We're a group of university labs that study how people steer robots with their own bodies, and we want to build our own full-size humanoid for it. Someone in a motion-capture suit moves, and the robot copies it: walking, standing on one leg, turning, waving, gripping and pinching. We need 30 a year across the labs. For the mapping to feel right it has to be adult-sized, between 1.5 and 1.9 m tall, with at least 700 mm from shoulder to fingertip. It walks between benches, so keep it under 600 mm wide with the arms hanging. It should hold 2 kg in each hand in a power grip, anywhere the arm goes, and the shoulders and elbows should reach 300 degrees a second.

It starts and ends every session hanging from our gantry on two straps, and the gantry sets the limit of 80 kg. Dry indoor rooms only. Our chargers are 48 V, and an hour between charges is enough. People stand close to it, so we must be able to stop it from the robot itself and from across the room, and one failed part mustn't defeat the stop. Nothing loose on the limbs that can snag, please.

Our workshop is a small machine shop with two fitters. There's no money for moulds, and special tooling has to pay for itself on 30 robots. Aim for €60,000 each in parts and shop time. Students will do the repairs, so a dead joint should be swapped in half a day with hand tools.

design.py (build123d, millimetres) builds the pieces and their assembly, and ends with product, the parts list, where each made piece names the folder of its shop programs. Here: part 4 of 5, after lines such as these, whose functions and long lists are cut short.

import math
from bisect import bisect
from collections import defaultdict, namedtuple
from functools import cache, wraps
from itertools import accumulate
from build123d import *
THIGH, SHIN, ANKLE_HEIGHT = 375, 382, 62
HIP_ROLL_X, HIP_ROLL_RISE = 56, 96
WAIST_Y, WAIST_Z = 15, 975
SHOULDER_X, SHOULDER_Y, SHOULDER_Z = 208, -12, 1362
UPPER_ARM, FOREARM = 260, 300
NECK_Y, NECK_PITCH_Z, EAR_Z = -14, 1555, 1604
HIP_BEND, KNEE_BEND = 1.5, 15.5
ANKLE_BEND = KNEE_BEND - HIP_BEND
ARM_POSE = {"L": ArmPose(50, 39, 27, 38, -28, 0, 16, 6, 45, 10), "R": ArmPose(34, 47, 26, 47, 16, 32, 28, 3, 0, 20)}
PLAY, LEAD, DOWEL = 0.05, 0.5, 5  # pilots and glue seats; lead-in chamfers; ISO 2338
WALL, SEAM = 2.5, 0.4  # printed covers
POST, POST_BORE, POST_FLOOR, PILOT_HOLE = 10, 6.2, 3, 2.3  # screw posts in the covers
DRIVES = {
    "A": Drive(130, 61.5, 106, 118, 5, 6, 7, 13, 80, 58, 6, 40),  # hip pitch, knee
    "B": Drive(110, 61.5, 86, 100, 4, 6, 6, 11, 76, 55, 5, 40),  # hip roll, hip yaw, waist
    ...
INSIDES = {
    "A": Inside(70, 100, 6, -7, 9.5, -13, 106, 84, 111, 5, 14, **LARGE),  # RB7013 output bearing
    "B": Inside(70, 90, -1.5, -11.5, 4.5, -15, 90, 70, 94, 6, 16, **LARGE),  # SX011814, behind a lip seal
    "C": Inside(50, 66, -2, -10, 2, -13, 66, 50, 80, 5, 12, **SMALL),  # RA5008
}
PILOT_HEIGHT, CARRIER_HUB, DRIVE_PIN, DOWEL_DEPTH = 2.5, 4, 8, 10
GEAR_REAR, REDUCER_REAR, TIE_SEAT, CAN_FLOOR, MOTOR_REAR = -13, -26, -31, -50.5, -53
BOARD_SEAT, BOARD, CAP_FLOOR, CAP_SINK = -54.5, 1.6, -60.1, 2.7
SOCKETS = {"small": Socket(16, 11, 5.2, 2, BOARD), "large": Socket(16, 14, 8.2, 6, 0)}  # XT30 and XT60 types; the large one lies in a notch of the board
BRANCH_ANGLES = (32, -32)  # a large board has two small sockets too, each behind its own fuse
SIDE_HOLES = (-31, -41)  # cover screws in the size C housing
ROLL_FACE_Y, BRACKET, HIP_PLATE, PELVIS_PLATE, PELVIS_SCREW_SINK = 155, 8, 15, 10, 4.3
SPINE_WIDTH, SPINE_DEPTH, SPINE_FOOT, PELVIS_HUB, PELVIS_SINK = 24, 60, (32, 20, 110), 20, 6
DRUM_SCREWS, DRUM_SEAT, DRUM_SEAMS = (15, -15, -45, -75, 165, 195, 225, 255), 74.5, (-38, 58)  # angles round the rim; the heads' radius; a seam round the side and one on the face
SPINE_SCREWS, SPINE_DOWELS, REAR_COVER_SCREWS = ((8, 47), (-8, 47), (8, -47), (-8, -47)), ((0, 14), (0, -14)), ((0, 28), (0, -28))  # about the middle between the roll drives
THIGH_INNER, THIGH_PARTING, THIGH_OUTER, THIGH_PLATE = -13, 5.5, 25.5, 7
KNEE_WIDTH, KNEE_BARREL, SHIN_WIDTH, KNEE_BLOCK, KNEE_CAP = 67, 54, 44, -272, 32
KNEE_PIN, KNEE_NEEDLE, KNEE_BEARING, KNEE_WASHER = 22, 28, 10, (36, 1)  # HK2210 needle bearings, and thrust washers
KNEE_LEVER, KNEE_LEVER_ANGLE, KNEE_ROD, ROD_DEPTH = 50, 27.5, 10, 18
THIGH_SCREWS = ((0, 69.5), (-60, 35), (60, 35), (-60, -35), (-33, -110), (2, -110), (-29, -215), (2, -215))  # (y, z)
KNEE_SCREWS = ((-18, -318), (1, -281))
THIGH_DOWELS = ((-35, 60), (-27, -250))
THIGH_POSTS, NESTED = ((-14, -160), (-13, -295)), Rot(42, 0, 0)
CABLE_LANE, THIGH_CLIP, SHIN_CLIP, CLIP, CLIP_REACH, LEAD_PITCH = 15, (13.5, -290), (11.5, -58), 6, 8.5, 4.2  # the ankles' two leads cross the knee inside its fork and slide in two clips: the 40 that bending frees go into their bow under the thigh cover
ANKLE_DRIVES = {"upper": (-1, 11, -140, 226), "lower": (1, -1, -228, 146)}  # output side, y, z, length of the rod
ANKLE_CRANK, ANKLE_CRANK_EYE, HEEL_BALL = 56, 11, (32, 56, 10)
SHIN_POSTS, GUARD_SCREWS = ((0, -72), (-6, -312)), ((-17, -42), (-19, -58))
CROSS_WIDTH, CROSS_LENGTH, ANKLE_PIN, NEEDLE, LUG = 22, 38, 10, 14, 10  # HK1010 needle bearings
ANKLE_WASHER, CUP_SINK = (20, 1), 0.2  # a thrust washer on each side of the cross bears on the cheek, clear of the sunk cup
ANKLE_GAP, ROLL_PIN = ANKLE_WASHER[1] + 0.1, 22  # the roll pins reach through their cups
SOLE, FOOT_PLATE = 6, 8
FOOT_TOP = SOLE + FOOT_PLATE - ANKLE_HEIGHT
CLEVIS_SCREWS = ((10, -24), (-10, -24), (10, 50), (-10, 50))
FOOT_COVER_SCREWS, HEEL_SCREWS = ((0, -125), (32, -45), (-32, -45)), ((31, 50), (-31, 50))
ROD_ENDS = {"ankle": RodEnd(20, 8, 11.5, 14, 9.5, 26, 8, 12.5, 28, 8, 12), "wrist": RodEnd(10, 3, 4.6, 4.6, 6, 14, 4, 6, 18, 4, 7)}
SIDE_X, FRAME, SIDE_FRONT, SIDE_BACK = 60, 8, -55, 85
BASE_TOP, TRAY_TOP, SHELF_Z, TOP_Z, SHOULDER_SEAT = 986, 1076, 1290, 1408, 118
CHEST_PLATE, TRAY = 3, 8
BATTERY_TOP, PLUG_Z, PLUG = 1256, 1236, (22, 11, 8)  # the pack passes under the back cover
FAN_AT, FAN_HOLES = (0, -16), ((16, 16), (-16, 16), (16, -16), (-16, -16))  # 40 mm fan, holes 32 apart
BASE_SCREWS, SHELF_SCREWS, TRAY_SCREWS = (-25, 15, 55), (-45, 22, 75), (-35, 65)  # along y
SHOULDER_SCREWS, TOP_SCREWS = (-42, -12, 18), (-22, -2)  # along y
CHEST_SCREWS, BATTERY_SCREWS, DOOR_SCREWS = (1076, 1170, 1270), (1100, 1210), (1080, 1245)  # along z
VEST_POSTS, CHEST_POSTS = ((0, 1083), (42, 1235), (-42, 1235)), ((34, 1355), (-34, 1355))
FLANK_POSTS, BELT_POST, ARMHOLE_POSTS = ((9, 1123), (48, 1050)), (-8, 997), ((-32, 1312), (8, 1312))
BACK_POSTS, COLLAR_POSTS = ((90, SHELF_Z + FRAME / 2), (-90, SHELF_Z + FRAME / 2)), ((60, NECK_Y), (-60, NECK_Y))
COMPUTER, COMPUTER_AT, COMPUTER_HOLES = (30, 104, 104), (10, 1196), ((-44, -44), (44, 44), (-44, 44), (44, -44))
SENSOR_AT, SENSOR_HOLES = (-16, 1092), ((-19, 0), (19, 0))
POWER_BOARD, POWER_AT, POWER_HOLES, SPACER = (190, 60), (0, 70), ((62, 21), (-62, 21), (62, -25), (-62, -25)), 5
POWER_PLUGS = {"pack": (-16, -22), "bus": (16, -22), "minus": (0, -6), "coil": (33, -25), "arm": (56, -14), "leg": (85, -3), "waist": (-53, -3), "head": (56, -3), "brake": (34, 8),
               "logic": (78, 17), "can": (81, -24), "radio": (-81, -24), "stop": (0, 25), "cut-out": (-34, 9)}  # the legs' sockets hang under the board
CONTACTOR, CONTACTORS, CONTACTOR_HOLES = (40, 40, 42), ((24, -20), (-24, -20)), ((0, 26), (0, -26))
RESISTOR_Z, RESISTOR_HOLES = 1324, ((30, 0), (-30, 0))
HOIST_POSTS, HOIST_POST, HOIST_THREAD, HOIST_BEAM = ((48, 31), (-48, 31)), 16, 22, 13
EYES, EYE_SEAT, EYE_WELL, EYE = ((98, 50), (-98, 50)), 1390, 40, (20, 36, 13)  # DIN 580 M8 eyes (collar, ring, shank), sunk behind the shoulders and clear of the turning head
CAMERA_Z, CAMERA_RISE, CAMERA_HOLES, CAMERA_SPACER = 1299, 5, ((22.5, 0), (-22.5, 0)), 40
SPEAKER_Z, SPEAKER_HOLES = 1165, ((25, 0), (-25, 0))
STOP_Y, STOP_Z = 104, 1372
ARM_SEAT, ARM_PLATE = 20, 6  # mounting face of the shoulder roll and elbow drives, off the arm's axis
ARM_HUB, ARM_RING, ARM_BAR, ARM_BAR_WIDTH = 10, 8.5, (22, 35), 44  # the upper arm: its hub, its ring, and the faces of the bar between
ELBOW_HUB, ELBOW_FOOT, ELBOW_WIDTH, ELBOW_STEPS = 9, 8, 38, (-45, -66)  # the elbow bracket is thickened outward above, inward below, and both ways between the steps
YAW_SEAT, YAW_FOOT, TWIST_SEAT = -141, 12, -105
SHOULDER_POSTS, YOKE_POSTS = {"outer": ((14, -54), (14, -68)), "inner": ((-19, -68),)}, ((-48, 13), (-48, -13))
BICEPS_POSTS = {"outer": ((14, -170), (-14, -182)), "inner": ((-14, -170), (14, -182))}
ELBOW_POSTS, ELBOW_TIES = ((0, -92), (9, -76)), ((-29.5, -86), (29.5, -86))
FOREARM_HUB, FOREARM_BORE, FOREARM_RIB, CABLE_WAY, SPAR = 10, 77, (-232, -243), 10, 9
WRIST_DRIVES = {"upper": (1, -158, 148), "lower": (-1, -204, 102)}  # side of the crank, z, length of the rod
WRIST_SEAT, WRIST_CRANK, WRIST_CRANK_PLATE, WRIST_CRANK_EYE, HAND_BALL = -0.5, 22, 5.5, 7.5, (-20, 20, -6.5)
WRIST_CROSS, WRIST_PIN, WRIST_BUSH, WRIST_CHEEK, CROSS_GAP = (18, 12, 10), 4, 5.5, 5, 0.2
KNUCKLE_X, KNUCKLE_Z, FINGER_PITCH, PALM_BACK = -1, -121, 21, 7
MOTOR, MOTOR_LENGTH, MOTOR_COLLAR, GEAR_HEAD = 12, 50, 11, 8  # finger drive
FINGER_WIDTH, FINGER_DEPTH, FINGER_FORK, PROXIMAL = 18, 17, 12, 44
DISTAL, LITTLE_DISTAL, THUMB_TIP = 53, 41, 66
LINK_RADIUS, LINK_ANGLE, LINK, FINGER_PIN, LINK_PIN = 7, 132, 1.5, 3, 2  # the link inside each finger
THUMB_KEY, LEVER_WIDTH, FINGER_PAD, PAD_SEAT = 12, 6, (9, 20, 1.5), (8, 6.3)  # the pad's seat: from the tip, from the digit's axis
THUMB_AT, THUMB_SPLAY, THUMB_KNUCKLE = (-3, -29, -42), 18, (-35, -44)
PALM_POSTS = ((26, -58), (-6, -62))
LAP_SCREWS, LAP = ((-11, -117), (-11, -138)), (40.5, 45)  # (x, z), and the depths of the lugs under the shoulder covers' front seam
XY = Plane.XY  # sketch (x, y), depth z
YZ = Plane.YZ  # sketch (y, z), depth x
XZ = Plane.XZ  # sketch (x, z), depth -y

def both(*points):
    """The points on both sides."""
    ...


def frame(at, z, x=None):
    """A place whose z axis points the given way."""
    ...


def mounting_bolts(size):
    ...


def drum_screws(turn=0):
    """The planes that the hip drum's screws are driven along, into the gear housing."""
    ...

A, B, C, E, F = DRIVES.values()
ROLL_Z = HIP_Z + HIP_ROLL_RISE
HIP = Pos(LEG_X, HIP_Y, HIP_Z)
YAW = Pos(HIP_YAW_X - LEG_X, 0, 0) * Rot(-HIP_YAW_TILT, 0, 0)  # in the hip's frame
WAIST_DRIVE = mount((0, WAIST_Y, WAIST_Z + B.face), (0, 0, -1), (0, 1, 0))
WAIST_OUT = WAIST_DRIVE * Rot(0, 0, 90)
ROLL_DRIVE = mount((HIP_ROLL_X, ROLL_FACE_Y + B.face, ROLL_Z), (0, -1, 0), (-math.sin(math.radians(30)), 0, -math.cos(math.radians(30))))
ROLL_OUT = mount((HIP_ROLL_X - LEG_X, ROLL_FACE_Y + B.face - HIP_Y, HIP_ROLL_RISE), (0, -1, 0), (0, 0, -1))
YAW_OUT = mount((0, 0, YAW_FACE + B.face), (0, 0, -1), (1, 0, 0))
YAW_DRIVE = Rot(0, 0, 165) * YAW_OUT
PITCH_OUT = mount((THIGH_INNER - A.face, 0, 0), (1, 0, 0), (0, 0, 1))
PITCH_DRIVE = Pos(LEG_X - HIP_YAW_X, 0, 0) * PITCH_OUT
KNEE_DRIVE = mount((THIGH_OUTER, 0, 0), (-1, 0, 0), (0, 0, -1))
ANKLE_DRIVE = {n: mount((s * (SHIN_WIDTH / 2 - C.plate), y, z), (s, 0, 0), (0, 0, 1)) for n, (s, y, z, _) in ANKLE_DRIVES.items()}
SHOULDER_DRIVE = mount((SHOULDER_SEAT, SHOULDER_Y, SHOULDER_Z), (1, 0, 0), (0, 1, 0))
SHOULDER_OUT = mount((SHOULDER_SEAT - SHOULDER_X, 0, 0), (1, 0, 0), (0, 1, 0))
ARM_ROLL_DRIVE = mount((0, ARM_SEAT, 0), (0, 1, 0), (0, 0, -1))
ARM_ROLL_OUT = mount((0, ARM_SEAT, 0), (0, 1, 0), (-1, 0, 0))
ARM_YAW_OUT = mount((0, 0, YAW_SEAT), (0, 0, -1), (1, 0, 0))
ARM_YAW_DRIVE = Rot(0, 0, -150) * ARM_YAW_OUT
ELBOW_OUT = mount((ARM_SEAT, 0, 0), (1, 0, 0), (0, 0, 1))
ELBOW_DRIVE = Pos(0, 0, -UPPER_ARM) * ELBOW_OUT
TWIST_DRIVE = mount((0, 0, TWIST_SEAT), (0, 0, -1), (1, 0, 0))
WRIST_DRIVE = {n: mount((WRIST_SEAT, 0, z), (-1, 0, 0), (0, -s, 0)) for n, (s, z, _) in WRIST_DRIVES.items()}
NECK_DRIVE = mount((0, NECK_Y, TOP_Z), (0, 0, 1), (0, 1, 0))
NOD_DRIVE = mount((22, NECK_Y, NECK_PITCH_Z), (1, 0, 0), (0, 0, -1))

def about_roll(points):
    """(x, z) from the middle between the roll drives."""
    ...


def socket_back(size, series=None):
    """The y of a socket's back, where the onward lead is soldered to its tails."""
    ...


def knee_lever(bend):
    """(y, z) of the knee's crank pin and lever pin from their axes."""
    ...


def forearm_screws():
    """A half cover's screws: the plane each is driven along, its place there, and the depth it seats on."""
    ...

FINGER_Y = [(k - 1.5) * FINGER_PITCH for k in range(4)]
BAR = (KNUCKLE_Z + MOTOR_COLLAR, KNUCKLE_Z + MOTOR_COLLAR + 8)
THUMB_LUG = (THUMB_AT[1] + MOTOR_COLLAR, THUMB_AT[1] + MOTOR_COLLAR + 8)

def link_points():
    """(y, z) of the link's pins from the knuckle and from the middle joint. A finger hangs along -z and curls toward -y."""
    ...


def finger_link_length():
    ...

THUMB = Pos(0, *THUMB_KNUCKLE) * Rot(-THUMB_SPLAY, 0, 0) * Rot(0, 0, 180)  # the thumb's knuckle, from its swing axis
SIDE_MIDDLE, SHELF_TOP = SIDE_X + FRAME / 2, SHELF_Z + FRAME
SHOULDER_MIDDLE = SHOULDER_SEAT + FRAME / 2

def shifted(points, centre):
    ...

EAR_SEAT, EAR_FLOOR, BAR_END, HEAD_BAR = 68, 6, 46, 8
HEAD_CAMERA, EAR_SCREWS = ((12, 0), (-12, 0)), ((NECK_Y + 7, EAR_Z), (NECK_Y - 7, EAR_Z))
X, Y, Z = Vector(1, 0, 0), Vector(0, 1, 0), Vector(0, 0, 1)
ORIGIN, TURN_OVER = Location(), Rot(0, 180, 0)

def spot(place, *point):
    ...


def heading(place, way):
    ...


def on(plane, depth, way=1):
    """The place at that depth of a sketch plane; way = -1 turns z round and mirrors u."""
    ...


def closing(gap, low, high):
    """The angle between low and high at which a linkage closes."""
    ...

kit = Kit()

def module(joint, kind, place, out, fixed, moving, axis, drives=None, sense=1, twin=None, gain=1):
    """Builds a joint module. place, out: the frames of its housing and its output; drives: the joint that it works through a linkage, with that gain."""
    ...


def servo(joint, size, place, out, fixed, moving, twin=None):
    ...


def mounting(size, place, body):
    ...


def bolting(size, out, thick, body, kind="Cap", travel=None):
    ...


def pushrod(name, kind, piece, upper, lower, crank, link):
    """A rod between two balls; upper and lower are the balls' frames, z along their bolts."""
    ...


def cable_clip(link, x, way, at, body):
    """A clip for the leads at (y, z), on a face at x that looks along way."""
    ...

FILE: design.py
def lower_leg(s, knee):
    """The shin with its two drives, the ankle and the foot."""
    k, shin_body, cross_body, foot_body, w = kit, f"shin {s}", f"ankle cross {s}", f"foot {s}", SHIN_WIDTH / 2
    foot, reach = knee * Pos(0, 0, -SHIN) * Rot(-ANKLE_BEND, 0, 0), ROD_ENDS["ankle"].reach
    # Each range holds with the other axis near its middle; the controller keeps the cranks within their travel
    k.joint(f"ankle pitch {s}", shin_body, cross_body, foot, -X, (-45, 30), ANKLE_BEND)
    k.joint(f"ankle roll {s}", cross_body, foot_body, foot, Y, (-20, 20))
    shin = k.put(f"Shin {s}", knee, shin_body)
    steps, rods = [k.step(shin), *cable_clip(knee, CABLE_LANE, 1, SHIN_CLIP, shin_body)], []
    for name, works, twin, lever in (("lower", "roll", "pitch", HEEL_BALL[0]), ("upper", "pitch", "roll", HEEL_BALL[1])):  # both drives work each axis
        (way, _, _, length), place, crank = ANKLE_DRIVES[name], knee * ANKLE_DRIVE[name], f"{name} ankle crank {s}"
        heel = foot * Pos(way * HEEL_BALL[0], *HEEL_BALL[1:]) * Rot(0, 90 * way, 0)
        ball = lambda a: place * Rot(0, 0, way * a) * Pos(0, ANKLE_CRANK, HEEL_BALL[0] - w + C.plate)
        angle = closing(lambda a: (ball(a).position - heel.position).length - length, 50, 130)
        out = place * Rot(0, 0, way * angle)
        k.joint(crank, shin_body, crank, place, Z)
        steps += [*k.group(f"{name} ankle drive {s}", module(crank, "C", place, out, shin_body, crank, (place, Z), f"ankle {works} {s}", twin=f"ankle {twin} {s}", gain=2 * lever / ANKLE_CRANK), place, -Z * 60), mounting("C", place, shin_body),
                  k.step(k.put("Ankle crank", out, crank), out, Z * 20), bolting("C", out, 7, crank, "Countersunk")]
        rods += [*k.group(f"{name} ankle rod {s}", pushrod(f"{name} ankle {s}", "ankle", f"Ankle rod {'long' if name == 'upper' else 'short'}", ball(angle), heel, crank, foot_body), knee, Y * 40),
                 k.screws("Cap", 8, 30, Plane(ball(angle)), -reach, [(0, 0)], crank, -1, 31), k.screws("Cap", 8, 30, Plane(heel), reach, [(0, 0)], foot_body)]
    across, along, inner = Plane(foot * YZ.location), Plane(foot * XZ.location), CROSS_LENGTH / 2 + ANKLE_GAP
    for way in (1, -1):
        needle = k.put("Ankle needle bearing", on(across, way * (CROSS_WIDTH / 2 + ANKLE_GAP + CUP_SINK), way), shin_body)
        k.join(needle, shin)
        steps.append(k.step(needle, foot, X * way * 15))
    cross, pin = k.put("Ankle cross", foot, cross_body), k.put("Ankle pitch pin", on(across, -22.5), cross_body)
    k.join(pin, cross)
    pitch_washers, roll_washers = ([k.put("Ankle thrust washer", on(plane, way * (size / 2 + PLAY), way), link) for way in (1, -1)] for plane, size, link in ((across, CROSS_WIDTH, shin_body), (along, CROSS_LENGTH, foot_body)))
    steps += [k.step(cross, foot, -Z * 35), k.step(pitch_washers, foot, -Z * 35), k.step(pin, foot, X * 50)]
    clevis, pins, under = k.put("Ankle clevis", foot, foot_body), [], FOOT_TOP - FOOT_PLATE
    sole_steps = [k.step(clevis)]
    for way in (1, -1):
        needle, pin = k.put("Ankle needle bearing", on(along, way * (inner + CUP_SINK), way), foot_body), k.put("Ankle roll pin", on(along, way * (CROSS_LENGTH / 2 - LUG), way), cross_body)
        k.join(needle, clevis)
        k.join(pin, cross)
        sole_steps.append(k.step(needle, foot, Y * way * 15, Z * 30))
        pins.append(k.step(pin, foot, -Y * way * 60))
    plate, sole, flat = k.put("Foot plate", foot, foot_body), k.put("Sole", foot * Pos(0, 0, -ANKLE_HEIGHT), foot_body), Plane(foot)
    k.join(sole, plate, "glue")
    sole_steps += [k.step(plate, foot, -Z * 10), k.step(sole, foot, -Z * 10), k.screws("Countersunk", 5, 16, flat, under, CLEVIS_SCREWS, foot_body, -1, 24)]
    return [*steps, *k.group(f"foot frame {s}", sole_steps, foot, -Z * 45), k.step(roll_washers, foot, X * 40), *pins, k.step(k.put("Heel cap", foot, foot_body), foot, Y * 70), *rods, k.step(k.put("Foot cover", foot, foot_body), foot, -Y * 190),
            k.screws("Tapping", 2.9, 13, flat, FOOT_TOP - POST_FLOOR, FOOT_COVER_SCREWS + HEEL_SCREWS, foot_body, -1, 26),
            k.step(k.put(f"Shin guard {s}", knee, shin_body), knee, -Y * 50), k.screws("Cap", 3, 10, Plane(knee * YZ.location), w + POST_FLOOR, GUARD_SCREWS, shin_body, travel=30)], shin

def leg(s):
    k, kit.side = kit, s
    hip, yoke_body, thigh_body, shin_body, crank, rod_body = (f"{n} {s}" for n in ("hip", "hip yoke", "thigh", "shin", "knee crank", "knee rod"))
    yaw, thigh = HIP * YAW, HIP * Rot(-HIP_BEND, 0, 0)
    knee, side = thigh * Pos(0, 0, -THIGH) * Rot(KNEE_BEND, 0, 0), Plane(thigh * YZ.location)
    # Inward roll and yaw need the other leg out of the way, which the controller sees to.
    k.joint(f"hip roll {s}", "pelvis", hip, ROLL_DRIVE, Z, (-20, 35))
    k.joint(f"hip yaw {s}", hip, yoke_body, yaw, Z, (-40, 40))
    k.joint(f"hip pitch {s}", yoke_body, thigh_body, HIP, -X, (-30, 100), HIP_BEND)
    k.joint(f"knee {s}", thigh_body, shin_body, knee, X, (0, 125), KNEE_BEND)
    k.joint(crank, thigh_body, crank, thigh, X)
    roll_out, yaw_in, yaw_out, pitch_in, pitch_out = HIP * ROLL_OUT, yaw * YAW_DRIVE, yaw * YAW_OUT, yaw * PITCH_DRIVE, thigh * PITCH_OUT
    on_plate = [*k.group(f"hip roll drive {s}", module(f"hip roll {s}", "B", ROLL_DRIVE, roll_out, "pelvis", hip, (ROLL_DRIVE, Z)), ROLL_DRIVE, -Z * 20),
                k.screws("Cap", B.bolt, 30, Plane(ROLL_DRIVE), PELVIS_PLATE - PELVIS_SCREW_SINK, mounting_bolts("B"), "pelvis", travel=36)]
    steps = [k.step(k.put(f"Hip bracket {s}", HIP, hip), HIP, -Y * 6, X * 130), bolting("B", roll_out, HIP_PLATE, hip),
             *k.group(f"hip yaw drive {s}", module(f"hip yaw {s}", "B", yaw_in, yaw_out, hip, yoke_body, (yaw, Z), sense=1), yaw, Z * 14, Vector(8, -5, 3), X * 130), mounting("B", yaw_in, hip),
             k.step(k.put("Hip yoke", yaw, yoke_body, "y"), yaw, -Z * 30), bolting("B", yaw_out, BRACKET, yoke_body, "Countersunk"),
             *k.group(f"hip pitch drive {s}", module(f"hip pitch {s}", "A", pitch_in, pitch_out, yoke_body, thigh_body, (HIP, -X)), HIP, -X * 20, -Y * 160), mounting("A", pitch_in, yoke_body)]
    drum = yaw * on(YZ, PITCH_DRIVE.position.X)
    steps += [k.step(k.put("Hip drum", drum, yoke_body), HIP, -X * 64, -Y * 170), *(k.screws("Button", 3, 16, Plane(drum * plane.location), DRUM_SEAT, [(0, 0)], yoke_body) for plane in drum_screws())]
    inner, outer = k.put(f"Thigh inner {s}", thigh, thigh_body), k.put(f"Thigh outer {s}", thigh, thigh_body)
    dowels = [k.put("Dowel", on(side, THIGH_PARTING - 8) * Pos(*p), thigh_body) for p in THIGH_DOWELS]
    knee_in, lever = thigh * KNEE_DRIVE, knee_lever(KNEE_BEND)
    knee_out, rod_top = knee_in * Rot(0, 0, 180 - KNEE_LEVER_ANGLE - KNEE_BEND), thigh * Pos(0, *lever)
    rod_foot = rod_top * Pos(0, 0, -THIGH)
    k.joint(rod_body, crank, rod_body, rod_top, X)
    k.loop(rod_body, shin_body, rod_foot, X)
    rod = k.put("Knee rod", rod_foot, rod_body)
    bushes = [k.put(name, f * on(YZ, -KNEE_ROD / 2), rod_body) for name, f in (("Crank bush", rod_top), ("Lever bush", rod_foot))]
    arm = k.put("Knee crank", knee_out, crank)
    needles = [k.put("Knee needle bearing", thigh * Pos(0, 0, -THIGH) * on(YZ, way * (KNEE_WIDTH / 2 - KNEE_BEARING), way), thigh_body) for way in (1, -1)]
    for a, b in (*((d, inner) for d in dowels), *((b, rod) for b in bushes), *zip(needles, (outer, inner))):
        k.join(a, b)
    lid = [k.step(outer), k.step(needles[0], thigh, X * 14), *cable_clip(thigh, THIGH_OUTER - A.plate, -1, THIGH_CLIP, thigh_body),
           *k.group(f"knee drive {s}", module(crank, "A", knee_in, knee_out, thigh_body, crank, (thigh, X), f"knee {s}"), knee_in, -Z * 25), mounting("A", knee_in, thigh_body),
           k.step(arm, knee_out, Z * 20), bolting("A", knee_out, THIGH_PLATE, crank, "Countersunk"),
           *k.group(f"knee rod set {s}", [k.step(rod), k.step(bushes, thigh, X * 12)], thigh, -X * 15)]
    steps += [*k.group(f"thigh half {s}", [k.step(inner), k.step(needles[1], thigh, -X * 14), k.step(dowels, thigh, X * 12)], thigh, X * 30), bolting("A", pitch_out, THIGH_PLATE, thigh_body, "Countersunk"),
              *k.group(f"thigh lid {s}", lid, thigh, X * 30), k.screws("Cap", 4, 30, side, THIGH_OUTER, THIGH_SCREWS, thigh_body), k.screws("Cap", 4, 35, side, KNEE_WIDTH / 2, KNEE_SCREWS, thigh_body)]
    shin_steps, shin = lower_leg(s, knee)
    steps += k.group(f"lower leg {s}", shin_steps, thigh, -Y * 110)
    across, end = Plane(knee * YZ.location), KNEE_WIDTH / 2 + 0.3
    pin, lever_pin = k.put("Knee pin", across.location, shin_body), k.put("Lever pin", on(across, -CABLE_LANE) * Pos(*knee_lever(0)), shin_body)
    washers = [k.put("Knee thrust washer", on(across, way * SHIN_WIDTH / 2, way), shin_body) for way in (1, -1)]
    k.join(pin, shin)
    k.join(lever_pin, shin)
    faces = (THIGH_INNER, -KNEE_WIDTH / 2)
    steps += [k.step(washers, thigh, -Y * 50), k.step(pin, knee, X * 72), k.step(k.put("Knee cap", on(across, -end, -1), shin_body), knee, -X * 10), k.screws("Countersunk", 6, 16, across, -end - 4, [(0, 0)], shin_body, -1), k.step(lever_pin, knee, -X * 45)]
    for name, way in (("outer", 1), ("inner", -1)):
        steps += [k.step(k.put(f"Shin {name} cover {s}", knee, shin_body), knee, X * way * 70), k.cover_screws(across, way * SHIN_WIDTH / 2, way, SHIN_POSTS, shin_body, 10, 40)]
    steps += [k.step(k.put(f"Thigh cover {s}", thigh * NESTED.inverse(), thigh_body), thigh, X * 130), k.step(k.put(f"Thigh inner cover {s}", thigh, thigh_body), thigh, -X * 50, -Y * 180),
              *(k.screws("Tapping", 2.9, 13, side, face - POST_FLOOR, [p], thigh_body, -1, travel) for p, face, travel in zip(THIGH_POSTS, faces, (78, 45)))]
    leg_cables(s, yaw, thigh, knee)
    return on_plate, steps


def finger_drive(joint, place, fixed, moving, limits, pose, pin=("Thumb pin", FINGER_WIDTH - 2)):
    out = place * Rot(-pose, 0, 0)
    pair = [kit.put("Finger drive", place, fixed), kit.put("Finger drive wheel", out, moving)]
    kit.joint(joint, fixed, moving, place, -X, limits, pose)
    kit.drives.append({"joint": joint, "by": pair, "rated": 0.35, "peak": 0.8, "speed": 180})
    return pair, kit.put(pin[0], out * on(YZ, -pin[1] / 2), moving)


def finger_pad(tip, place, length, body):
    rubber = kit.put("Finger pad", place * on(XZ, PAD_SEAT[1]) * Pos(0, PAD_SEAT[0] - length), body)
    kit.join(rubber, tip, "glue")
    return kit.step(rubber, place, -Y * 6)


def wrist_bushes(host, place, plane, inside, body):
    """A bush in each cheek of a fork, flush with its inner face."""
    steps = []
    for way in (1, -1):
        at = place * on(plane, way * (inside / 2 + CROSS_GAP), way)
        bush = kit.put("Wrist bush", at, body)
        kit.join(bush, host)
        steps.append(kit.step(bush, at, Z * 18))
    return steps


def hand(s, wrist):
    k, pose, palm = kit, ARM_POSE[s], f"hand {s}"
    side, (pivot, pin) = Plane(wrist * YZ.location), link_points()
    plate = k.put(f"Palm frame {s}", wrist, palm)
    steps, fingers = [k.step(plate), *wrist_bushes(plate, wrist, YZ, WRIST_CROSS[0], palm)], []
    for name, y in zip(("index", "middle", "ring", "little"), FINGER_Y):
        first, second, link_body = (f"{name} {n} {s}" for n in ("finger", "tip", "link"))
        knuckle = wrist * Pos(KNUCKLE_X, y, KNUCKLE_Z) * Rot(0, 0, -90)
        proximal = knuckle * Rot(-pose.fingers, 0, 0)
        bent = lambda a: proximal * Pos(0, 0, -PROXIMAL) * Rot(-a, 0, 0)
        distal = bent(closing(lambda a: (spot(bent(a), 0, *pin) - spot(knuckle, 0, *pivot)).length - finger_link_length(), -10, 60))
        layer = GEAR_HEAD / 2 + 0.3 + LINK / 2
        link = frame(spot(knuckle, layer, *pivot), spot(knuckle, 0, *pivot) - spot(distal, 0, *pin), heading(knuckle, X))
        drive, knuckle_pin = finger_drive(first, knuckle, palm, first, (0, 85), pose.fingers, ("Knuckle pin", FINGER_WIDTH))
        k.joint(second, first, second, distal, -X)
        k.joint(link_body, palm, link_body, link, X)
        k.loop(link_body, second, distal * Pos(layer, *pin), X)
        phalanx, tip = k.put("Proximal phalanx", proximal, first), k.put("Little distal phalanx" if name == "little" else "Distal phalanx", distal, second)
        lever = k.put("Finger lever", proximal * on(YZ, -FINGER_FORK / 2 - 0.2), first)
        middle_pin, tip_pin, palm_pin = k.put("Middle pin", distal * on(YZ, -FINGER_WIDTH / 2), first), k.put("Link pin", distal * Pos(-4, *pin) * YZ.location, second), k.put("Link pin", knuckle * Pos(-4, *pivot) * YZ.location, palm)
        for a, b in ((knuckle_pin, drive[1]), (knuckle_pin, lever), (knuckle_pin, phalanx), (middle_pin, lever), (middle_pin, phalanx), (tip_pin, tip), (palm_pin, drive[0])):
            k.join(a, b)
        tip_steps = [k.step(tip), finger_pad(tip, distal, LITTLE_DISTAL if name == "little" else DISTAL, second), k.step(tip_pin, distal, X * 14), k.step(k.put("Finger link", link, link_body), distal, X * 8)]
        fingers += k.group(f"{name} set {s}", [k.step(phalanx), k.step(lever, proximal, Z * 55), *k.group(f"{name} tip set {s}", tip_steps, link, -Z * 62), k.step(middle_pin, distal, X * 20), k.step(drive, proximal, Z * 20),
                                               k.step(palm_pin, knuckle, X * 16), k.step(knuckle_pin, knuckle, X * 20)], knuckle, -Z * 45)
    base_body, tip_body = f"thumb {s}", f"thumb tip {s}"
    swing, base = wrist * frame(THUMB_AT, Y, Z), wrist * Pos(*THUMB_AT) * Rot(0, 0, -pose.thumb_swing)
    knuckle = base * THUMB
    swing_drive, swing_pin = finger_drive(base_body, swing, palm, base_body, (0, 90), pose.thumb_swing)
    bend_drive, bend_pin = finger_drive(tip_body, knuckle, base_body, tip_body, (-25, 45), pose.thumb)  # swung right in and straightened, it meets the tip of the index finger
    bent, cheek = knuckle * Rot(-pose.thumb, 0, 0), GEAR_HEAD / 2 + 0.3
    holder, tip = k.put("Thumb base", base, base_body), k.put("Thumb tip", bent, tip_body)
    swing_key, bend_keys = k.put("Thumb key", base * Pos(0, 0, -cheek - LINK), base_body), [k.put("Thumb key", bent * on(YZ, way * cheek, way), tip_body) for way in (1, -1)]
    for pin, parts in ((swing_pin, (swing_drive[1], swing_key, holder)), (bend_pin, (bend_drive[1], *bend_keys, tip))):
        for part in parts:
            k.join(pin, part)
    k.join(bend_drive[0], holder, "glue")
    thumb = [k.step(holder), k.step(swing_key, base, Y * 22), k.step(bend_drive, knuckle, -Z * 45),
             *k.group(f"thumb tip set {s}", [k.step(tip), k.step(bend_keys, bent, Z * 22), finger_pad(tip, bent, THUMB_TIP, tip_body)], knuckle, -Z * 20),
             k.step(bend_pin, knuckle, X * 20), k.step(swing_drive, base, Y * 20), k.step(swing_pin, base, Z * 20)]
    controller = k.put("Hand controller", wrist * Pos(PALM_BACK, 10, -57) * Rot(0, -90, 0) * Rot(0, 0, 90), palm)
    k.join(controller, plate, "glue")
    k.tools.append({"on": plate, "at": k.world(spot(wrist, -30, 0, -85)), "payload_kg": 2})
    return [*steps, k.step(controller, wrist, -X * 30), *fingers, k.step(k.put(f"Palm cover {s}", wrist, palm), wrist, -X * 30), *k.group(f"thumb set {s}", thumb, wrist, -Y * 50),
            k.screws("Set", 3, 6, side, KNUCKLE_X + MOTOR / 2 + 6 - PLAY / 2, [(y, sum(BAR) / 2) for y in FINGER_Y], palm, travel=10), k.screws("Set", 3, 6, side, THUMB_AT[0] + MOTOR / 2 + 6 - PLAY / 2, [(sum(THUMB_LUG) / 2, THUMB_AT[2])], palm, travel=10),
            k.step(k.put(f"Hand back {s}", wrist, palm), wrist, X * 20), k.screws("Tapping", 2.9, 9.5, side, PALM_BACK - POST_FLOOR, PALM_POSTS, palm, -1, 34)]


def forearm(s, twist):
    k, pose, body, cross_body, palm = kit, ARM_POSE[s], f"forearm {s}", f"wrist cross {s}", f"hand {s}"
    cross = twist * Pos(0, 0, -FOREARM) * Rot(0, pose.wrist_pitch, 0)
    wrist, reach = cross * Rot(-pose.wrist_yaw, 0, 0), ROD_ENDS["wrist"].reach
    # Each range holds with the other axis near its middle; near full yaw the rods leave less pitch
    k.joint(f"wrist pitch {s}", body, cross_body, cross, Y, (-60, 60), pose.wrist_pitch)
    k.joint(f"wrist yaw {s}", cross_body, palm, wrist, -X, (-30, 30), pose.wrist_yaw)
    spar, grommet = k.put("Forearm frame", twist, body, "y"), k.put("Forearm grommet", twist * Pos(0, 0, TWIST_SEAT - E.face - FOREARM_HUB), body)
    k.join(grommet, spar, "glue")
    steps, ball_screws = [*k.group(f"forearm set {s}", [k.step(spar), k.step(grommet, twist, Z * 14), *wrist_bushes(spar, twist * Pos(0, 0, -FOREARM), XZ, WRIST_CROSS[1], body)], twist, -Z * 20), bolting("E", twist * TWIST_DRIVE, FOREARM_HUB, body)], []
    for name, works, twin in (("lower", "yaw", "pitch"), ("upper", "pitch", "yaw")):
        (way, _, length), place, crank = WRIST_DRIVES[name], twist * WRIST_DRIVE[name], f"{name} wrist crank {s}"
        lower = wrist * Pos(HAND_BALL[0], way * HAND_BALL[1], HAND_BALL[2]) * Rot(-90 * way, 0, 0)
        ball = lambda a: place * Rot(0, 0, a) * Pos(0, WRIST_CRANK, F.face + WRIST_CRANK_EYE + reach)
        angle = closing(lambda a: (ball(a).position - lower.position).length - length, -75, 75)
        out = place * Rot(0, 0, angle)
        k.joint(crank, body, crank, place, Z)
        steps += [k.step(servo(f"wrist {works} {s}", "F", place, out, body, crank, f"wrist {twin} {s}"), place, -Z * 20), mounting("F", place, body),
                  k.step(k.put("Wrist crank", out, crank), out, Z * 10), bolting("F", out, WRIST_CRANK_PLATE - CAP_SINK, crank, travel=13),
                  *k.group(f"{name} wrist rod {s}", pushrod(f"{name} wrist {s}", "wrist", f"Wrist rod {'long' if name == 'upper' else 'short'}", ball(angle), lower, crank, palm), twist, -X * 30),
                  k.screws("Cap", 3, 16, Plane(ball(angle)), reach, [(0, 0)], crank)]
        ball_screws.append(k.screws("Cap", 3, 20, Plane(lower), reach, [(0, 0)], palm))
    block, pin = k.put("Wrist cross", cross, cross_body), k.put("Wrist pitch pin", cross * on(XZ, -11), cross_body)
    stubs = [k.put("Wrist yaw pin", cross * on(YZ, way * (WRIST_CROSS[0] / 2 - WRIST_CHEEK), way), cross_body) for way in (1, -1)]
    for p in (pin, *stubs):
        k.join(p, block)
    steps += [k.step(block, cross, -Z * 16), k.step(pin, cross, Y * 26), *k.group(f"hand set {s}", hand(s, wrist), wrist, -Z * 40), k.step(stubs[0], cross, X * 16), k.step(stubs[1], cross, -X * 26), *ball_screws]
    for turned_round in (twist, twist * Rot(0, 0, 180)):
        steps.append(k.step(k.put(f"Forearm cover {s}", turned_round, body), turned_round, -(X + Y) * 35))
        steps += [k.screws("Button", 3, 8, Plane(turned_round * plane.location), foot + 1.8, [point], body, travel=14) for plane, point, foot in forearm_screws()]
    return steps, wrist


def arm(s):
    k, kit.side, pose = kit, s, ARM_POSE[s]
    yoke, shoulder, upper_body, elbow_body, forearm_body = (f"{n} {s}" for n in ("shoulder yoke", "shoulder", "upper arm", "elbow", "forearm"))
    pitch = Pos(SHOULDER_X, SHOULDER_Y, SHOULDER_Z) * Rot(-pose.pitch, 0, 0)
    roll = pitch * Rot(0, -pose.roll, 0)
    upper = roll * Rot(0, 0, pose.yaw)
    elbow = upper * Pos(0, 0, -UPPER_ARM) * Rot(-pose.elbow, 0, 0)
    twist = elbow * Rot(0, 0, pose.twist)
    k.joint(f"shoulder pitch {s}", "trunk", yoke, pitch, -X, (-60, 170), pose.pitch)
    k.joint(f"shoulder roll {s}", yoke, shoulder, roll, -Y, (-10, 150), pose.roll)
    k.joint(f"arm yaw {s}", shoulder, upper_body, upper, Z, (-90, 90), pose.yaw)
    k.joint(f"elbow {s}", upper_body, elbow_body, elbow, -X, (0, 130), pose.elbow)
    k.joint(f"forearm roll {s}", elbow_body, forearm_body, twist, Z, (-90, 90), pose.twist)
    pitch_out, roll_in, roll_out, yaw_in, yaw_out = pitch * SHOULDER_OUT, roll * ARM_ROLL_DRIVE, pitch * ARM_ROLL_OUT, roll * ARM_YAW_DRIVE, upper * ARM_YAW_OUT
    elbow_in, elbow_out, twist_in = upper * ELBOW_DRIVE, elbow * ELBOW_OUT, elbow * TWIST_DRIVE
    plate = k.put("Shoulder plate", Pos(0, SHOULDER_Y, 0), "trunk", "y")
    on_shelf = [*k.group(f"shoulder set {s}", [k.step(plate), *k.group(f"shoulder pitch drive {s}", module(f"shoulder pitch {s}", "D", SHOULDER_DRIVE, pitch_out, "trunk", yoke, (pitch, -X)), SHOULDER_DRIVE, -Z * 20),
                                               mounting("C", SHOULDER_DRIVE, "trunk")], ORIGIN, Z * 20), k.screws("Cap", 4, 16, XY, SHELF_Z, [(SHOULDER_MIDDLE, y) for y in SHOULDER_SCREWS], "trunk", -1)]
    bracket = [k.step(k.put("Shoulder bracket", roll, shoulder)),
               *k.group(f"arm yaw drive {s}", [*module(f"arm yaw {s}", "D", yaw_in, yaw_out, shoulder, upper_body, (upper, Z)), k.screws("Cap", 3, 16, Plane(yaw_in), 0, mounting_bolts("C"), shoulder)], roll, -Z * 20),
               k.screws("Cap", 3, 45, Plane(yaw_in), MOTOR_REAR - YAW_FOOT, mounting_bolts("C"), shoulder, -1),
               *k.group(f"shoulder roll drive {s}", module(f"shoulder roll {s}", "D", roll_in, roll_out, shoulder, yoke, (roll, -Y), sense=-1), roll_in, -Z * 80), mounting("C", roll_in, shoulder),
               k.step(k.put(f"Deltoid cover {s}", roll, shoulder), roll, X * 80 + Z * 30), k.step(k.put(f"Armpit cover {s}", roll, shoulder), roll, -X * 70),
               k.cover_screws(Plane(roll * XZ.location), -ARM_SEAT - C.plate, -1, SHOULDER_POSTS["outer"] + SHOULDER_POSTS["inner"], shoulder, 10, 36),
               k.cover_screws(Plane(yaw_in * XZ.location), C.outside / 2, 1, [(0, z) for z in SIDE_HOLES], shoulder, travel=18), k.screws("Tapping", 2.2, 6.5, Plane(roll * XZ.location), LAP[1] + 1.5, LAP_SCREWS, shoulder, travel=12)]
    steps = [k.step(k.put("Shoulder yoke", pitch, yoke, "z"), pitch, X * 30), bolting("C", pitch_out, BRACKET, yoke),
             *k.group(f"shoulder set-up {s}", bracket, pitch, -Y * 5.5, X * 120), bolting("C", roll_out, BRACKET, yoke, "Countersunk"),
             k.step(k.put("Upper arm", upper, upper_body, "y"), upper, -Z * 20), bolting("C", yaw_out, ARM_HUB, upper_body, travel=32),
             *k.group(f"elbow drive {s}", module(f"elbow {s}", "D", elbow_in, elbow_out, upper_body, elbow_body, (elbow, -X)), elbow_in, -Z * 70), mounting("C", elbow_in, upper_body),
             *k.group(f"elbow set {s}", [k.step(k.put("Elbow bracket", elbow, elbow_body, "y")), k.step(servo(f"forearm roll {s}", "E", twist_in, twist * TWIST_DRIVE, elbow_body, forearm_body), elbow, Z * 15, -X * 40),
                                        mounting("E", twist_in, elbow_body)], elbow, X * 80), bolting("C", elbow_out, ELBOW_HUB, elbow_body, "Countersunk")]
    forearm_steps, wrist = forearm(s, twist)
    covers = [k.step(k.put("Shoulder cap", pitch * Rot(0, 90, 0), yoke), pitch, Y * 30), k.cover_screws(Plane(pitch * XZ.location), -ARM_SEAT - C.face - BRACKET, -1, YOKE_POSTS, yoke, travel=24)]
    for name, way, foot in (("outer", 1, ARM_BAR[1]), ("inner", -1, ARM_BAR[0])):
        covers += [k.step(k.put(f"Biceps {name} cover {s}", upper, upper_body), upper, X * way * 75), k.cover_screws(Plane(upper * YZ.location), foot, way, BICEPS_POSTS[name], upper_body, 10, 24 if way > 0 else 76)]
    across = Plane(elbow * YZ.location)
    covers += [k.step(k.put(f"Elbow outer cover {s}", elbow, elbow_body), elbow, X * 60), k.cover_screws(across, ARM_SEAT + C.face + ARM_PLATE, 1, ELBOW_POSTS, elbow_body, travel=18),
               k.step(k.put(f"Elbow inner cover {s}", elbow, elbow_body), elbow, -X * 60), k.screws("Tapping", 2.9, 13, across, -POST_FLOOR, ELBOW_TIES, elbow_body, -1, 50)]
    arm_cables(s, pitch, roll, upper, elbow, twist, wrist)
    return on_shelf, [*steps, *forearm_steps, *covers]


def head():
    k, kit.side = kit, "L"
    k.joint("neck yaw", "trunk", "neck", NECK_DRIVE, Z, (-70, 70))
    k.joint("neck pitch", "neck", "head", NOD_DRIVE, Z, (-30, 30))
    on_top = [k.step(k.put("Top plate", ORIGIN, "trunk")), k.step(servo("neck yaw", "E", NECK_DRIVE, NECK_DRIVE, "trunk", "neck"), ORIGIN, -Z * 20), mounting("E", NECK_DRIVE, "trunk")]
    bracket, grommet = k.put("Neck bracket", ORIGIN, "neck"), k.put("Neck grommet", NECK_DRIVE * Pos(0, 0, E.face + PILOT_HEIGHT), "neck")
    collar, panel = k.put("Collar", ORIGIN, "trunk"), k.put("Neckline panel", ORIGIN, "trunk")
    k.join(grommet, bracket, "glue")
    k.join(panel, collar, "glue")
    neck = [k.step(bracket, ORIGIN, Z * 20), k.step(grommet, ORIGIN, Z * 10), bolting("E", NECK_DRIVE, ARM_PLATE, "neck"), k.step(servo("neck pitch", "E", NOD_DRIVE, NOD_DRIVE, "neck", "head"), ORIGIN, -X * 60), mounting("E", NOD_DRIVE, "neck"),
            k.step(collar, ORIGIN, Z * 210), k.cover_screws(XY, TOP_Z + E.plate, 1, COLLAR_POSTS, "trunk", travel=16), k.step(panel, ORIGIN, -Y * 40)]
    eyes = [k.step(k.put("Head frame", ORIGIN, "head")), k.step(k.put("Head camera", on(XZ, 13 - NECK_Y) * Pos(0, EAR_Z), "head"), ORIGIN, -Y * 10), k.screws("Cap", 3, 30, XZ, -13 - NECK_Y, shifted(HEAD_CAMERA, (0, EAR_Z)), "head", -1)]
    (skull, crown, visor), ears = (k.put(name, ORIGIN, "head") for name in ("Head shell", "Crown", "Visor")), []
    for a, b in ((crown, skull), (visor, skull), (visor, crown)):
        k.join(a, b, "glue")
    for way in (1, -1):
        cap = k.put("Ear cap", Pos(0, NECK_Y, EAR_Z) * on(YZ, way * EAR_SEAT, way), "head")
        k.join(cap, skull, "snap")
        ears += [k.cover_screws(YZ, way * BAR_END, way, EAR_SCREWS, "head", 10, 40), k.step(cap, ORIGIN, X * way * 15)]
    return on_top, neck, [*k.group("head set", eyes, ORIGIN, X * 4, Z * 60), bolting("E", NOD_DRIVE, E.plate, "head"),
                          *k.group("helmet", [k.step(skull), k.step(crown, ORIGIN, Z * 60), k.step(visor, ORIGIN, -Y * 80)], ORIGIN, Z * 140), *ears]


def robot():
    k, outer, chest = kit, SIDE_X + FRAME, CHEST_PLATE - SIDE_FRONT
    put = lambda piece, place, *moves: k.step(k.put(piece, place, "trunk"), ORIGIN, *moves)
    seat_y, spine = ROLL_FACE_Y + B.face, k.put("Pelvis spine", ORIGIN, "pelvis")
    dowels = [k.put("Dowel", on(XZ, PELVIS_PLATE - 7 - seat_y) * Pos(*p), "pelvis") for p in about_roll(SPINE_DOWELS)]
    for dowel in dowels:
        k.join(dowel, spine)
    plate, footing = k.put("Pelvis plate", ORIGIN, "pelvis"), [*k.group("spine set", [k.step(spine), k.step(dowels, ORIGIN, Y * 15)], ORIGIN, -Y * 20), k.screws("Cap", 8, 25, XZ, -seat_y, about_roll(SPINE_SCREWS), "pelvis", -1, 90)]
    (left_roll, left_leg), (right_roll, right_leg) = leg("L"), leg("R")
    order = [k.step(plate), *left_roll, *right_roll, *footing, *left_leg, *right_leg]
    kit.side = "L"
    k.joint("waist", "pelvis", "trunk", WAIST_DRIVE, -Z, (-60, 60))
    (left_set, left_arm), (right_set, right_arm), (on_top, neck, head_steps) = arm("L"), arm("R"), head()
    trunk = [put("Base plate", ORIGIN), *k.group("waist drive", module("waist", "B", WAIST_DRIVE, WAIST_OUT, "trunk", "pelvis", (WAIST_DRIVE, -Z), sense=-1), ORIGIN, Z * 20), mounting("B", WAIST_DRIVE, "trunk"),
             *(put("Side plate", Pos(way * SIDE_MIDDLE, 0, 0), Z * 70) for way in (1, -1)), k.screws("Cap", 4, 16, XY, BASE_TOP - B.plate, both(*((SIDE_MIDDLE, y) for y in BASE_SCREWS)), "trunk", -1),
             put("Battery tray", ORIGIN, Y * 140), *(k.screws("Cap", 4, 16, YZ, way * outer, [(y, TRAY_TOP - TRAY / 2) for y in TRAY_SCREWS], "trunk", way) for way in (1, -1))]
    spacers = [k.put("Camera spacer", on(XZ, chest) * Pos(x, CAMERA_Z + CAMERA_RISE), "trunk") for x, _ in CAMERA_HOLES]
    front = [put("Chest plate", ORIGIN), k.step(spacers, ORIGIN, -Y * 5), put("Chest camera", on(XZ, chest + CAMERA_SPACER) * Pos(0, CAMERA_Z), -Y * 10),
             k.screws("Cap", 3, 50, XZ, -SIDE_FRONT, shifted(CAMERA_HOLES, (0, CAMERA_Z + CAMERA_RISE)), "trunk", -1),
             put("Speaker", on(XZ, chest) * Pos(0, SPEAKER_Z), -Y * 10), k.screws("Cap", 3, 5, XZ, chest + 2, shifted(SPEAKER_HOLES, (0, SPEAKER_Z)), "trunk"),
             put("Brake resistor", on(XZ, chest) * Pos(0, RESISTOR_Z), -Y * 10), k.screws("Cap", 3, 5, XZ, chest + 2, shifted(RESISTOR_HOLES, (0, RESISTOR_Z)), "trunk")]
    board_holes = shifted(POWER_HOLES, POWER_AT)
    shelf = [put("Shelf", ORIGIN), *left_set, *right_set, *(put("Hoist post", Pos(*p, SHELF_TOP), Z * 120) for p in HOIST_POSTS), k.screws("Cap", 8, 25, XY, SHELF_Z, HOIST_POSTS, "trunk", -1)]
    for at in CONTACTORS:
        shelf += [put("Contactor", Pos(*at, SHELF_TOP), Z * 130), k.screws("Cap", 4, 10, XY, SHELF_TOP + 3, shifted(CONTACTOR_HOLES, at), "trunk", travel=45)]
    trunk += [*k.group("shelf set", shelf, ORIGIN, Z * 30), k.screws("Cap", 4, 16, XY, SHELF_TOP - 4.2, both(*((SIDE_MIDDLE, y) for y in SHELF_SCREWS)), "trunk", travel=22),
              k.step([k.put("Board spacer", Pos(*p, SHELF_TOP), "trunk") for p in board_holes], ORIGIN, Z * 10), put("Power board", Pos(*POWER_AT, SHELF_TOP + SPACER), Z * 25, Y * 70), k.screws("Cap", 3, 12, XY, SHELF_TOP + SPACER + BOARD, board_holes, "trunk"),
              put("Hoist beam", ORIGIN, Z * 40), k.step([k.put("Hoist spacer", Pos(*p, EYE_SEAT), "trunk") for p in HOIST_POSTS], ORIGIN, Z * 30),
              *k.group("top set", on_top, ORIGIN, Z * 70), k.screws("Button", 8, 50, XY, TOP_Z + E.plate, HOIST_POSTS, "trunk"), k.screws("Cap", 3, 16, XY, TOP_Z + E.plate, both(*((SHOULDER_MIDDLE - 1.5, y) for y in TOP_SCREWS)), "trunk"),
              *k.group("chest set", front, ORIGIN, -Y * 20), k.screws("Cap", 4, 12, XZ, chest, both(*((SIDE_MIDDLE, z) for z in CHEST_SCREWS)), "trunk")]
    for way, computer, sensor in ((1, "Motion computer", "Inertial sensor"), (-1, "Vision computer", "Radio")):
        place = Pos(0, *COMPUTER_AT) * on(YZ, way * outer, way)
        fan = place * Pos(*FAN_AT, COMPUTER[0])
        trunk += [put(computer, place, X * way * 70), k.screws("Cap", 3, 10, YZ, way * (outer + 3), shifted(COMPUTER_HOLES, COMPUTER_AT), "trunk", way, 36),
                  put("Fan", fan, X * way * 30), k.screws("Cap", 3, 16, Plane(fan), 10, FAN_HOLES, "trunk"),
                  put(sensor, Pos(0, *SENSOR_AT) * on(YZ, way * outer, way), X * way * 20), k.screws("Cap", 3, 8, YZ, way * (outer + 2), shifted(SENSOR_HOLES, SENSOR_AT), "trunk", way, 20)]
    trunk += [put("Waist belt", ORIGIN, -Z * 90), *(k.cover_screws(YZ, way * outer, way, [BELT_POST], "trunk", 10) for way in (1, -1)), *neck]
    flanks = []
    for kit.side in "LR":
        trunk += [put(f"Armhole panel {kit.side}", ORIGIN, X * 60), k.cover_screws(YZ, SHOULDER_SEAT + FRAME, 1, ARMHOLE_POSTS, "trunk", travel=26)]
        flanks += [put(f"Flank {kit.side}", ORIGIN, X * 160), k.cover_screws(YZ, outer, 1, FLANK_POSTS, "trunk", 10, 62)]
    kit.side = "L"
    pack, pack_plug = (k.put(name, ORIGIN, "trunk") for name in ("Battery", "Battery plug"))
    k.join(pack_plug, pack)  # its sprung contacts grip, and it pulls out by hand
    stop = on(XZ, -STOP_Y, -1) * Pos(0, STOP_Z)
    back = [put("Back cover", ORIGIN), put("Stop button", stop, Y * 40), put("Stop button nut", stop * Pos(0, 0, -WALL) * TURN_OVER, -Y * 30)]
    trunk += [put("Vest", ORIGIN, -Y * 100), put("Chest cover", ORIGIN, -Y * 130), k.screws("Tapping", 2.9, 13, XZ, -SIDE_FRONT, VEST_POSTS + CHEST_POSTS, "trunk", -1, SIDE_BACK - SIDE_FRONT + 20),
              *flanks, *k.group("back set", back, ORIGIN, Y * 140),
              k.step(pack, ORIGIN, Y * 180), k.screws("Cap", 4, 12, XZ, -SIDE_BACK - 3, both(*((SIDE_MIDDLE, z) for z in BATTERY_SCREWS)), "trunk", -1, 40), k.step(pack_plug, ORIGIN, Y * 45),
              put("Battery door", ORIGIN, Y * 50), k.cover_screws(XZ, -SIDE_BACK, -1, [*BACK_POSTS, *both(*((SIDE_MIDDLE, z) for z in DOOR_SCREWS))], "trunk", 10, 40)]
    trunk += [put("Lifting eye", Pos(*p, EYE_SEAT), Z * 70) for p in EYES]
    trunk_cables()
    return [*order, *k.group("trunk set", trunk, ORIGIN, Z * 80), bolting("B", WAIST_OUT, PELVIS_HUB - PELVIS_SINK, "pelvis"),
            k.step(k.put("Pelvis cover", ORIGIN, "pelvis"), ORIGIN, Y * 70), k.cover_screws(XZ, -seat_y, -1, about_roll(REAR_COVER_SCREWS), "pelvis", travel=80), *left_arm, *right_arm, *head_steps]


# ---------------------------------------------------------------- cables
MAIN, LEG_CABLE, WAIST_CABLE, ANKLE_CABLE, ARM_CABLE, ETHERNET, LEAD_WIRE, PHASE_WIRE, FINGER_WIRE = 7, 8, 6.5, 4, 4, 3.8, 3, 2.4, 1.5
BOARD_TOP = SHELF_TOP + SPACER + BOARD


def backward(leg):
    return (*leg[:2], *leg[:1:-1])


def outlet(body, size, place, out, series=None):
    """From the mouth of a module's socket."""
    s = SOCKETS[series or INSIDES[size].series]
    mouth, z = -INSIDES[size].board / 2 - s.overhang, BOARD_SEAT - s.rise - s.height / 2
    return (body, place, (0, mouth, z), (0, mouth - out, z))


def into_tube(body, size, place, d):
    """A module's onward lead, from the tails of its socket into its hollow shaft."""
    far, z = INSIDES[size].tube / 2 - 1.2 - d / 2, BOARD_SEAT - BOARD - 0.6 - d / 2
    return (body, place, (0, socket_back(size), z), (0, far, z - (23 if d == LEG_CABLE else 3)))


def plug(name, rise, side=1):
    """From a socket of the power board, up or down."""
    x, y = POWER_PLUGS[name]
    return ("trunk", Pos(*POWER_AT, BOARD_TOP), (side * x, y, 0 if rise > 0 else -BOARD), (side * x, y, rise))


def trunk(*corners):
    return ("trunk", ORIGIN, *corners)


def leg_cables(s, yaw, thigh, knee):
    run, d = kit.cable, LEG_CABLE
    hip, yoke, thigh_body, shin = (f"{n} {s}" for n in ("hip", "hip yoke", "thigh", "shin"))
    yaw_in, pitch_in, knee_in, upper, lower = yaw * YAW_DRIVE, yaw * PITCH_DRIVE, thigh * KNEE_DRIVE, knee * ANKLE_DRIVE["upper"], knee * ANKLE_DRIVE["lower"]
    run(d, plug("leg", -150), trunk((85, 60, 1063), (4.3, WAIST_Y, 1065)), ("pelvis", ORIGIN, (4.3, WAIST_Y, 925), (10, 85, 860), (12, 140, 825)), backward(outlet("pelvis", "B", ROLL_DRIVE, 26)))
    run(d, into_tube("pelvis", "B", ROLL_DRIVE, d), (hip, Pos(HIP_ROLL_X, ROLL_FACE_Y, ROLL_Z), (3, 3, -1), (-14, -12, -5)), backward(outlet(hip, "B", yaw_in, 28)))
    run(d, into_tube(hip, "B", yaw_in, d), (yoke, yaw, (4, 0, 73)), backward(outlet(yoke, "A", pitch_in, 25)))
    run(d, into_tube(yoke, "A", pitch_in, d), (thigh_body, thigh, (1, -2, 2), (1, -12, -50), (-1, -21, -104)), backward(outlet(thigh_body, "A", knee_in, 42)))
    to_upper = [backward(outlet(shin, "C", upper, 16))]
    to_lower = [(shin, knee, (46.8, 20, -104), (46.8, 11, -146), (-39, 9, -146)), backward(outlet(shin, "C", lower, 16))]  # through the upper drive's hollow shaft
    for angle, way, onward in zip(BRANCH_ANGLES, (-1, 1), (to_upper, to_lower)):
        lane = Pos(0, way * LEAD_PITCH / 2, 0)
        thigh_clip, shin_clip = (THIGH_OUTER - A.plate - CLIP / 2, THIGH_CLIP[0]), (CABLE_LANE + CLIP / 2, SHIN_CLIP[0])
        run(ANKLE_CABLE, outlet(thigh_body, "A", knee_in * Rot(0, 0, angle), 20, "small"), (thigh_body, thigh * lane, (62, 28 * way, -120), (42, 16, -150), (30, 16, -215), (*thigh_clip, -245), (*thigh_clip, -300), (18, 21, -335)),
            (shin, knee * lane, (*shin_clip, -50), (*shin_clip, -72)), *onward)

def arm_cables(s, pitch, roll, upper, elbow, twist, wrist):
    run, d = kit.cable, ARM_CABLE
    yoke, shoulder, upper_body, elbow_body, forearm_body, palm = (f"{n} {s}" for n in ("shoulder yoke", "shoulder", "upper arm", "elbow", "forearm", "hand"))
    roll_in, yaw_in, elbow_in = roll * ARM_ROLL_DRIVE, roll * ARM_YAW_DRIVE, upper * ELBOW_DRIVE
    run(d, plug("arm", 56), backward(outlet("trunk", "C", SHOULDER_DRIVE, 14)))
    run(d, into_tube("trunk", "C", SHOULDER_DRIVE, d), (yoke, pitch, (-61, -2.8, 0), (-59, 43, 0), (0, 43, 2.8)), backward(into_tube(shoulder, "C", roll_in, d)))
    run(d, outlet(shoulder, "C", roll_in, 12), (shoulder, roll, (-28, -31, -60)), backward(outlet(shoulder, "C", yaw_in, 17)))
    run(d, into_tube(shoulder, "C", yaw_in, d), (upper_body, upper, (2, 0, -172)), backward(outlet(upper_body, "C", elbow_in, 22)))
    run(d, into_tube(upper_body, "C", elbow_in, d), (elbow_body, elbow, (40.4, 0, -2.8), (40.4, 0, -48), (32, 0, -62), (E.outside / 2, 0, -64)))
    run(LEAD_WIRE, (elbow_body, elbow, (-E.outside / 2, 0, -64), (-34, 0, -64), (-34, 0, -44), (3, 0, -44)), (forearm_body, twist, (0, 0, -132), (16, 0, -133), (26, 0, -140)))
    run(LEAD_WIRE, (forearm_body, twist, (29.5, 0, -166), (36, 0, -170), (36, 0, -192), (29.5, 0, -196)))
    run(LEAD_WIRE, (forearm_body, twist, (29.5, 0, -212), (36, 0, -216), (24, 14, -250), (12, 22, -284)), (palm, wrist, (4, 24, -14), (-4, 34, -36), (-9, 17, -57), (2, 12, -54)))
    for y, start, *via in ((FINGER_Y[0], (2, 4, -51), (-6, -14, -51), (-4, FINGER_Y[0], -58)), (FINGER_Y[1] - 4, (2, 7, -54), (-4, FINGER_Y[1] - 4, -54)), (FINGER_Y[2], (2, FINGER_Y[2], -63)), (FINGER_Y[3] + 3, (2, 16, -51), (-4, FINGER_Y[3] + 3, -51))):
        run(FINGER_WIRE, (palm, wrist, start, (-4, start[1], start[2]), *via, (-4, y, KNUCKLE_Z + MOTOR_LENGTH)))
    run(FINGER_WIRE, (palm, wrist, (2, 13, -51), (-9, 13, -52), (-8, 32, -48), (-3, 33, -38), (-3, THUMB_AT[1] + MOTOR_LENGTH, -42)))
    thumb = wrist * Pos(*THUMB_AT) * Rot(0, 0, -ARM_POSE[s].thumb_swing) * THUMB
    run(FINGER_WIRE, (palm, wrist, (2, 6, -51), (-12, 4, -51), (-12, -6, -34), (-12, -22, -22)), (f"thumb {s}", thumb, (0, 0, MOTOR_LENGTH + 17), (0, 0, MOTOR_LENGTH)))


def trunk_cables():
    run, side = kit.cable, SIDE_X + FRAME
    (x, y), (wide, deep, _) = CONTACTORS[0], CONTACTOR
    rear = y + deep / 2
    run(MAIN, trunk((-5, SIDE_BACK + 6, PLUG_Z + 14), (-5, SIDE_BACK + 6, 1274), (-28, 23, 1274), (-28, 23, 1319), (-28, rear, 1319)))
    run(MAIN, trunk((wide / 2 - x, y, 1322), (x - wide / 2, y, 1322)))
    run(MAIN, trunk((5, SIDE_BACK + 6, PLUG_Z + 14), (5, SIDE_BACK + 6, 1274), (0, 18, 1274), (0, 18, 1345)), backward(plug("minus", 40)))
    for stud in ("pack", "bus"):
        run(MAIN, plug(stud, 1334 - BOARD_TOP), trunk((POWER_PLUGS[stud][0], rear, 1334)))
    run(ARM_CABLE, plug("brake", 50), trunk((34, 30, 1352), (34, 4, 1372), (34, -40, 1388), (16, -68, 1378), (16, -68, RESISTOR_Z + 8)))
    run(LEAD_WIRE, plug("cut-out", 52), trunk((-33, 30, 1356), (-33, 8, 1384), (-33, -40, 1390), (-16, -68, 1378), (-16, -68, RESISTOR_Z + 8)))
    run(ETHERNET, trunk((side + 18, 0, 1248), (side + 18, 0, 1262), (-side - 18, 0, 1262), (-side - 18, 0, 1248)))  # through both side plates' windows, over the pack
    run(LEAD_WIRE, plug("can", 18), trunk((92, 22, 1322), (90, 20, 1272), (side + 8, 26, 1260), (side + 8, 26, 1248)))
    run(ARM_CABLE, plug("radio", 20), trunk((-88, 14, 1318), (-98, -2, 1280), (-94, -52, 1252), (-89, -50, 1140), (-side - 6, SENSOR_AT[0], 1120), (-side - 6, SENSOR_AT[0], SENSOR_AT[1] + 12)))
    run(FINGER_WIRE, trunk((side + 6, -10, 1144), (side + 6, -10, 1124), (side + 6, SENSOR_AT[0], 1114), (side + 6, SENSOR_AT[0], SENSOR_AT[1] + 11)))
    run(LEAD_WIRE, plug("stop", 30), trunk((6, 62, 1350), (0, 66, STOP_Z), (0, STOP_Y - 24, STOP_Z)))
    run(WAIST_CABLE, plug("waist", 46), trunk((-100, 32, 1334), (-100, 30, 1278), (-95, 74, 1240), (-88, 73, 1100), (-80, 84, 1036), (-48, 95, 1038)), backward(outlet("trunk", "B", WAIST_DRIVE, 30)))
    run(ARM_CABLE, plug("head", 60), trunk((8, 40, 1368), (6, NECK_Y + E.outside / 2 - 1, 1368)))
    run(ARM_CABLE, trunk((-E.outside / 2, NECK_Y, 1372), (-38, NECK_Y, 1372), (-38, NECK_Y, 1346), (0, NECK_Y + 2, 1346)), ("neck", ORIGIN, (0, NECK_Y + 2, 1470), (-22, NECK_Y, 1505), (-22, NECK_Y, NECK_PITCH_Z - E.outside / 2)))
    run(LEAD_WIRE, trunk((-side - 18, -20, 1248), (-side - 18, -26, 1306), (-46, -46, 1318), (-40, -44, 1346), (0, NECK_Y - 2.5, 1345)), ("neck", ORIGIN, (0, NECK_Y - 2.5, 1480), (0, -48, 1520)), ("head", ORIGIN, (0, -48, 1570), (0, -38, EAR_Z - 12.5)))
    run(LEAD_WIRE, trunk((-side - 10, -8, 1248), (-side - 10, -10, 1268), (-80, -70, 1280), (-62, -108, CAMERA_Z), (-45, -108, CAMERA_Z)))
    run(LEAD_WIRE, trunk((-side - 10, -20, 1144), (-side - 10, -20, 1131), (-74, -66, 1131), (0, -68, 1131), (0, -68, SPEAKER_Z - 19)))
    for kit.side in "LR":
        run(ARM_CABLE, plug("logic", 42), trunk((96, 50, 1348), (104, 8, 1326), (98, 6, 1276), (side + 12, 10, 1262), (side + 12, 10, 1248)))
        run(LEAD_WIRE, plug("coil", 1332 - BOARD_TOP), trunk((POWER_PLUGS["coil"][0], rear, 1332)))
        run(FINGER_WIRE, trunk((side + 22, 24, 1215), (side + 35, 24, 1215), (side + 35, 24, 1200)))
    kit.side = "L"


# ---------------------------------------------------------------- the pieces
ALUMINIUM, STRONG, STEEL, STAINLESS, NYLON = "aluminium 6061-T6", "aluminium 7075-T6", "alloy steel 42CrMo4", "stainless steel 303", "PA12"
GUNMETAL, BLACK, GLOSS_BLACK, BLACK_ANODISED, BRIGHT, BLACKENED = "#5b5a5e paint", "#1b1c1f paint", "#08080a paint", "black anodised", "aluminium", "blackened steel"
SMOKED = "#08080a plastic"  # tinted through and polished: the head camera looks through it
PITCH = {2.5: 0.45, 3: 0.5, 4: 0.7, 5: 0.8, 6: 1, 8: 1.25, 16: 1}


def made(folder, material, finish):
    return {"folder": folder, "material": material, "finish": finish}


def bought(name, grams, finish="steel", threads=None):
    return {"bought": name, "grams": grams, "finish": finish, **({"threads": threads} if threads else {})}


def screw(standard):
    return {"bought": standard, "finish": BLACKENED}


def tapped(d, points, start, end, male=False):
    return [{"male": male, "d": d, "pitch": PITCH[d], "from": [*p, start], "to": [*p, end]} for p in points]


def case_threads(size):
    return tapped(DRIVES[size].bolt, mounting_bolts(size), GEAR_REAR, REDUCER_REAR)
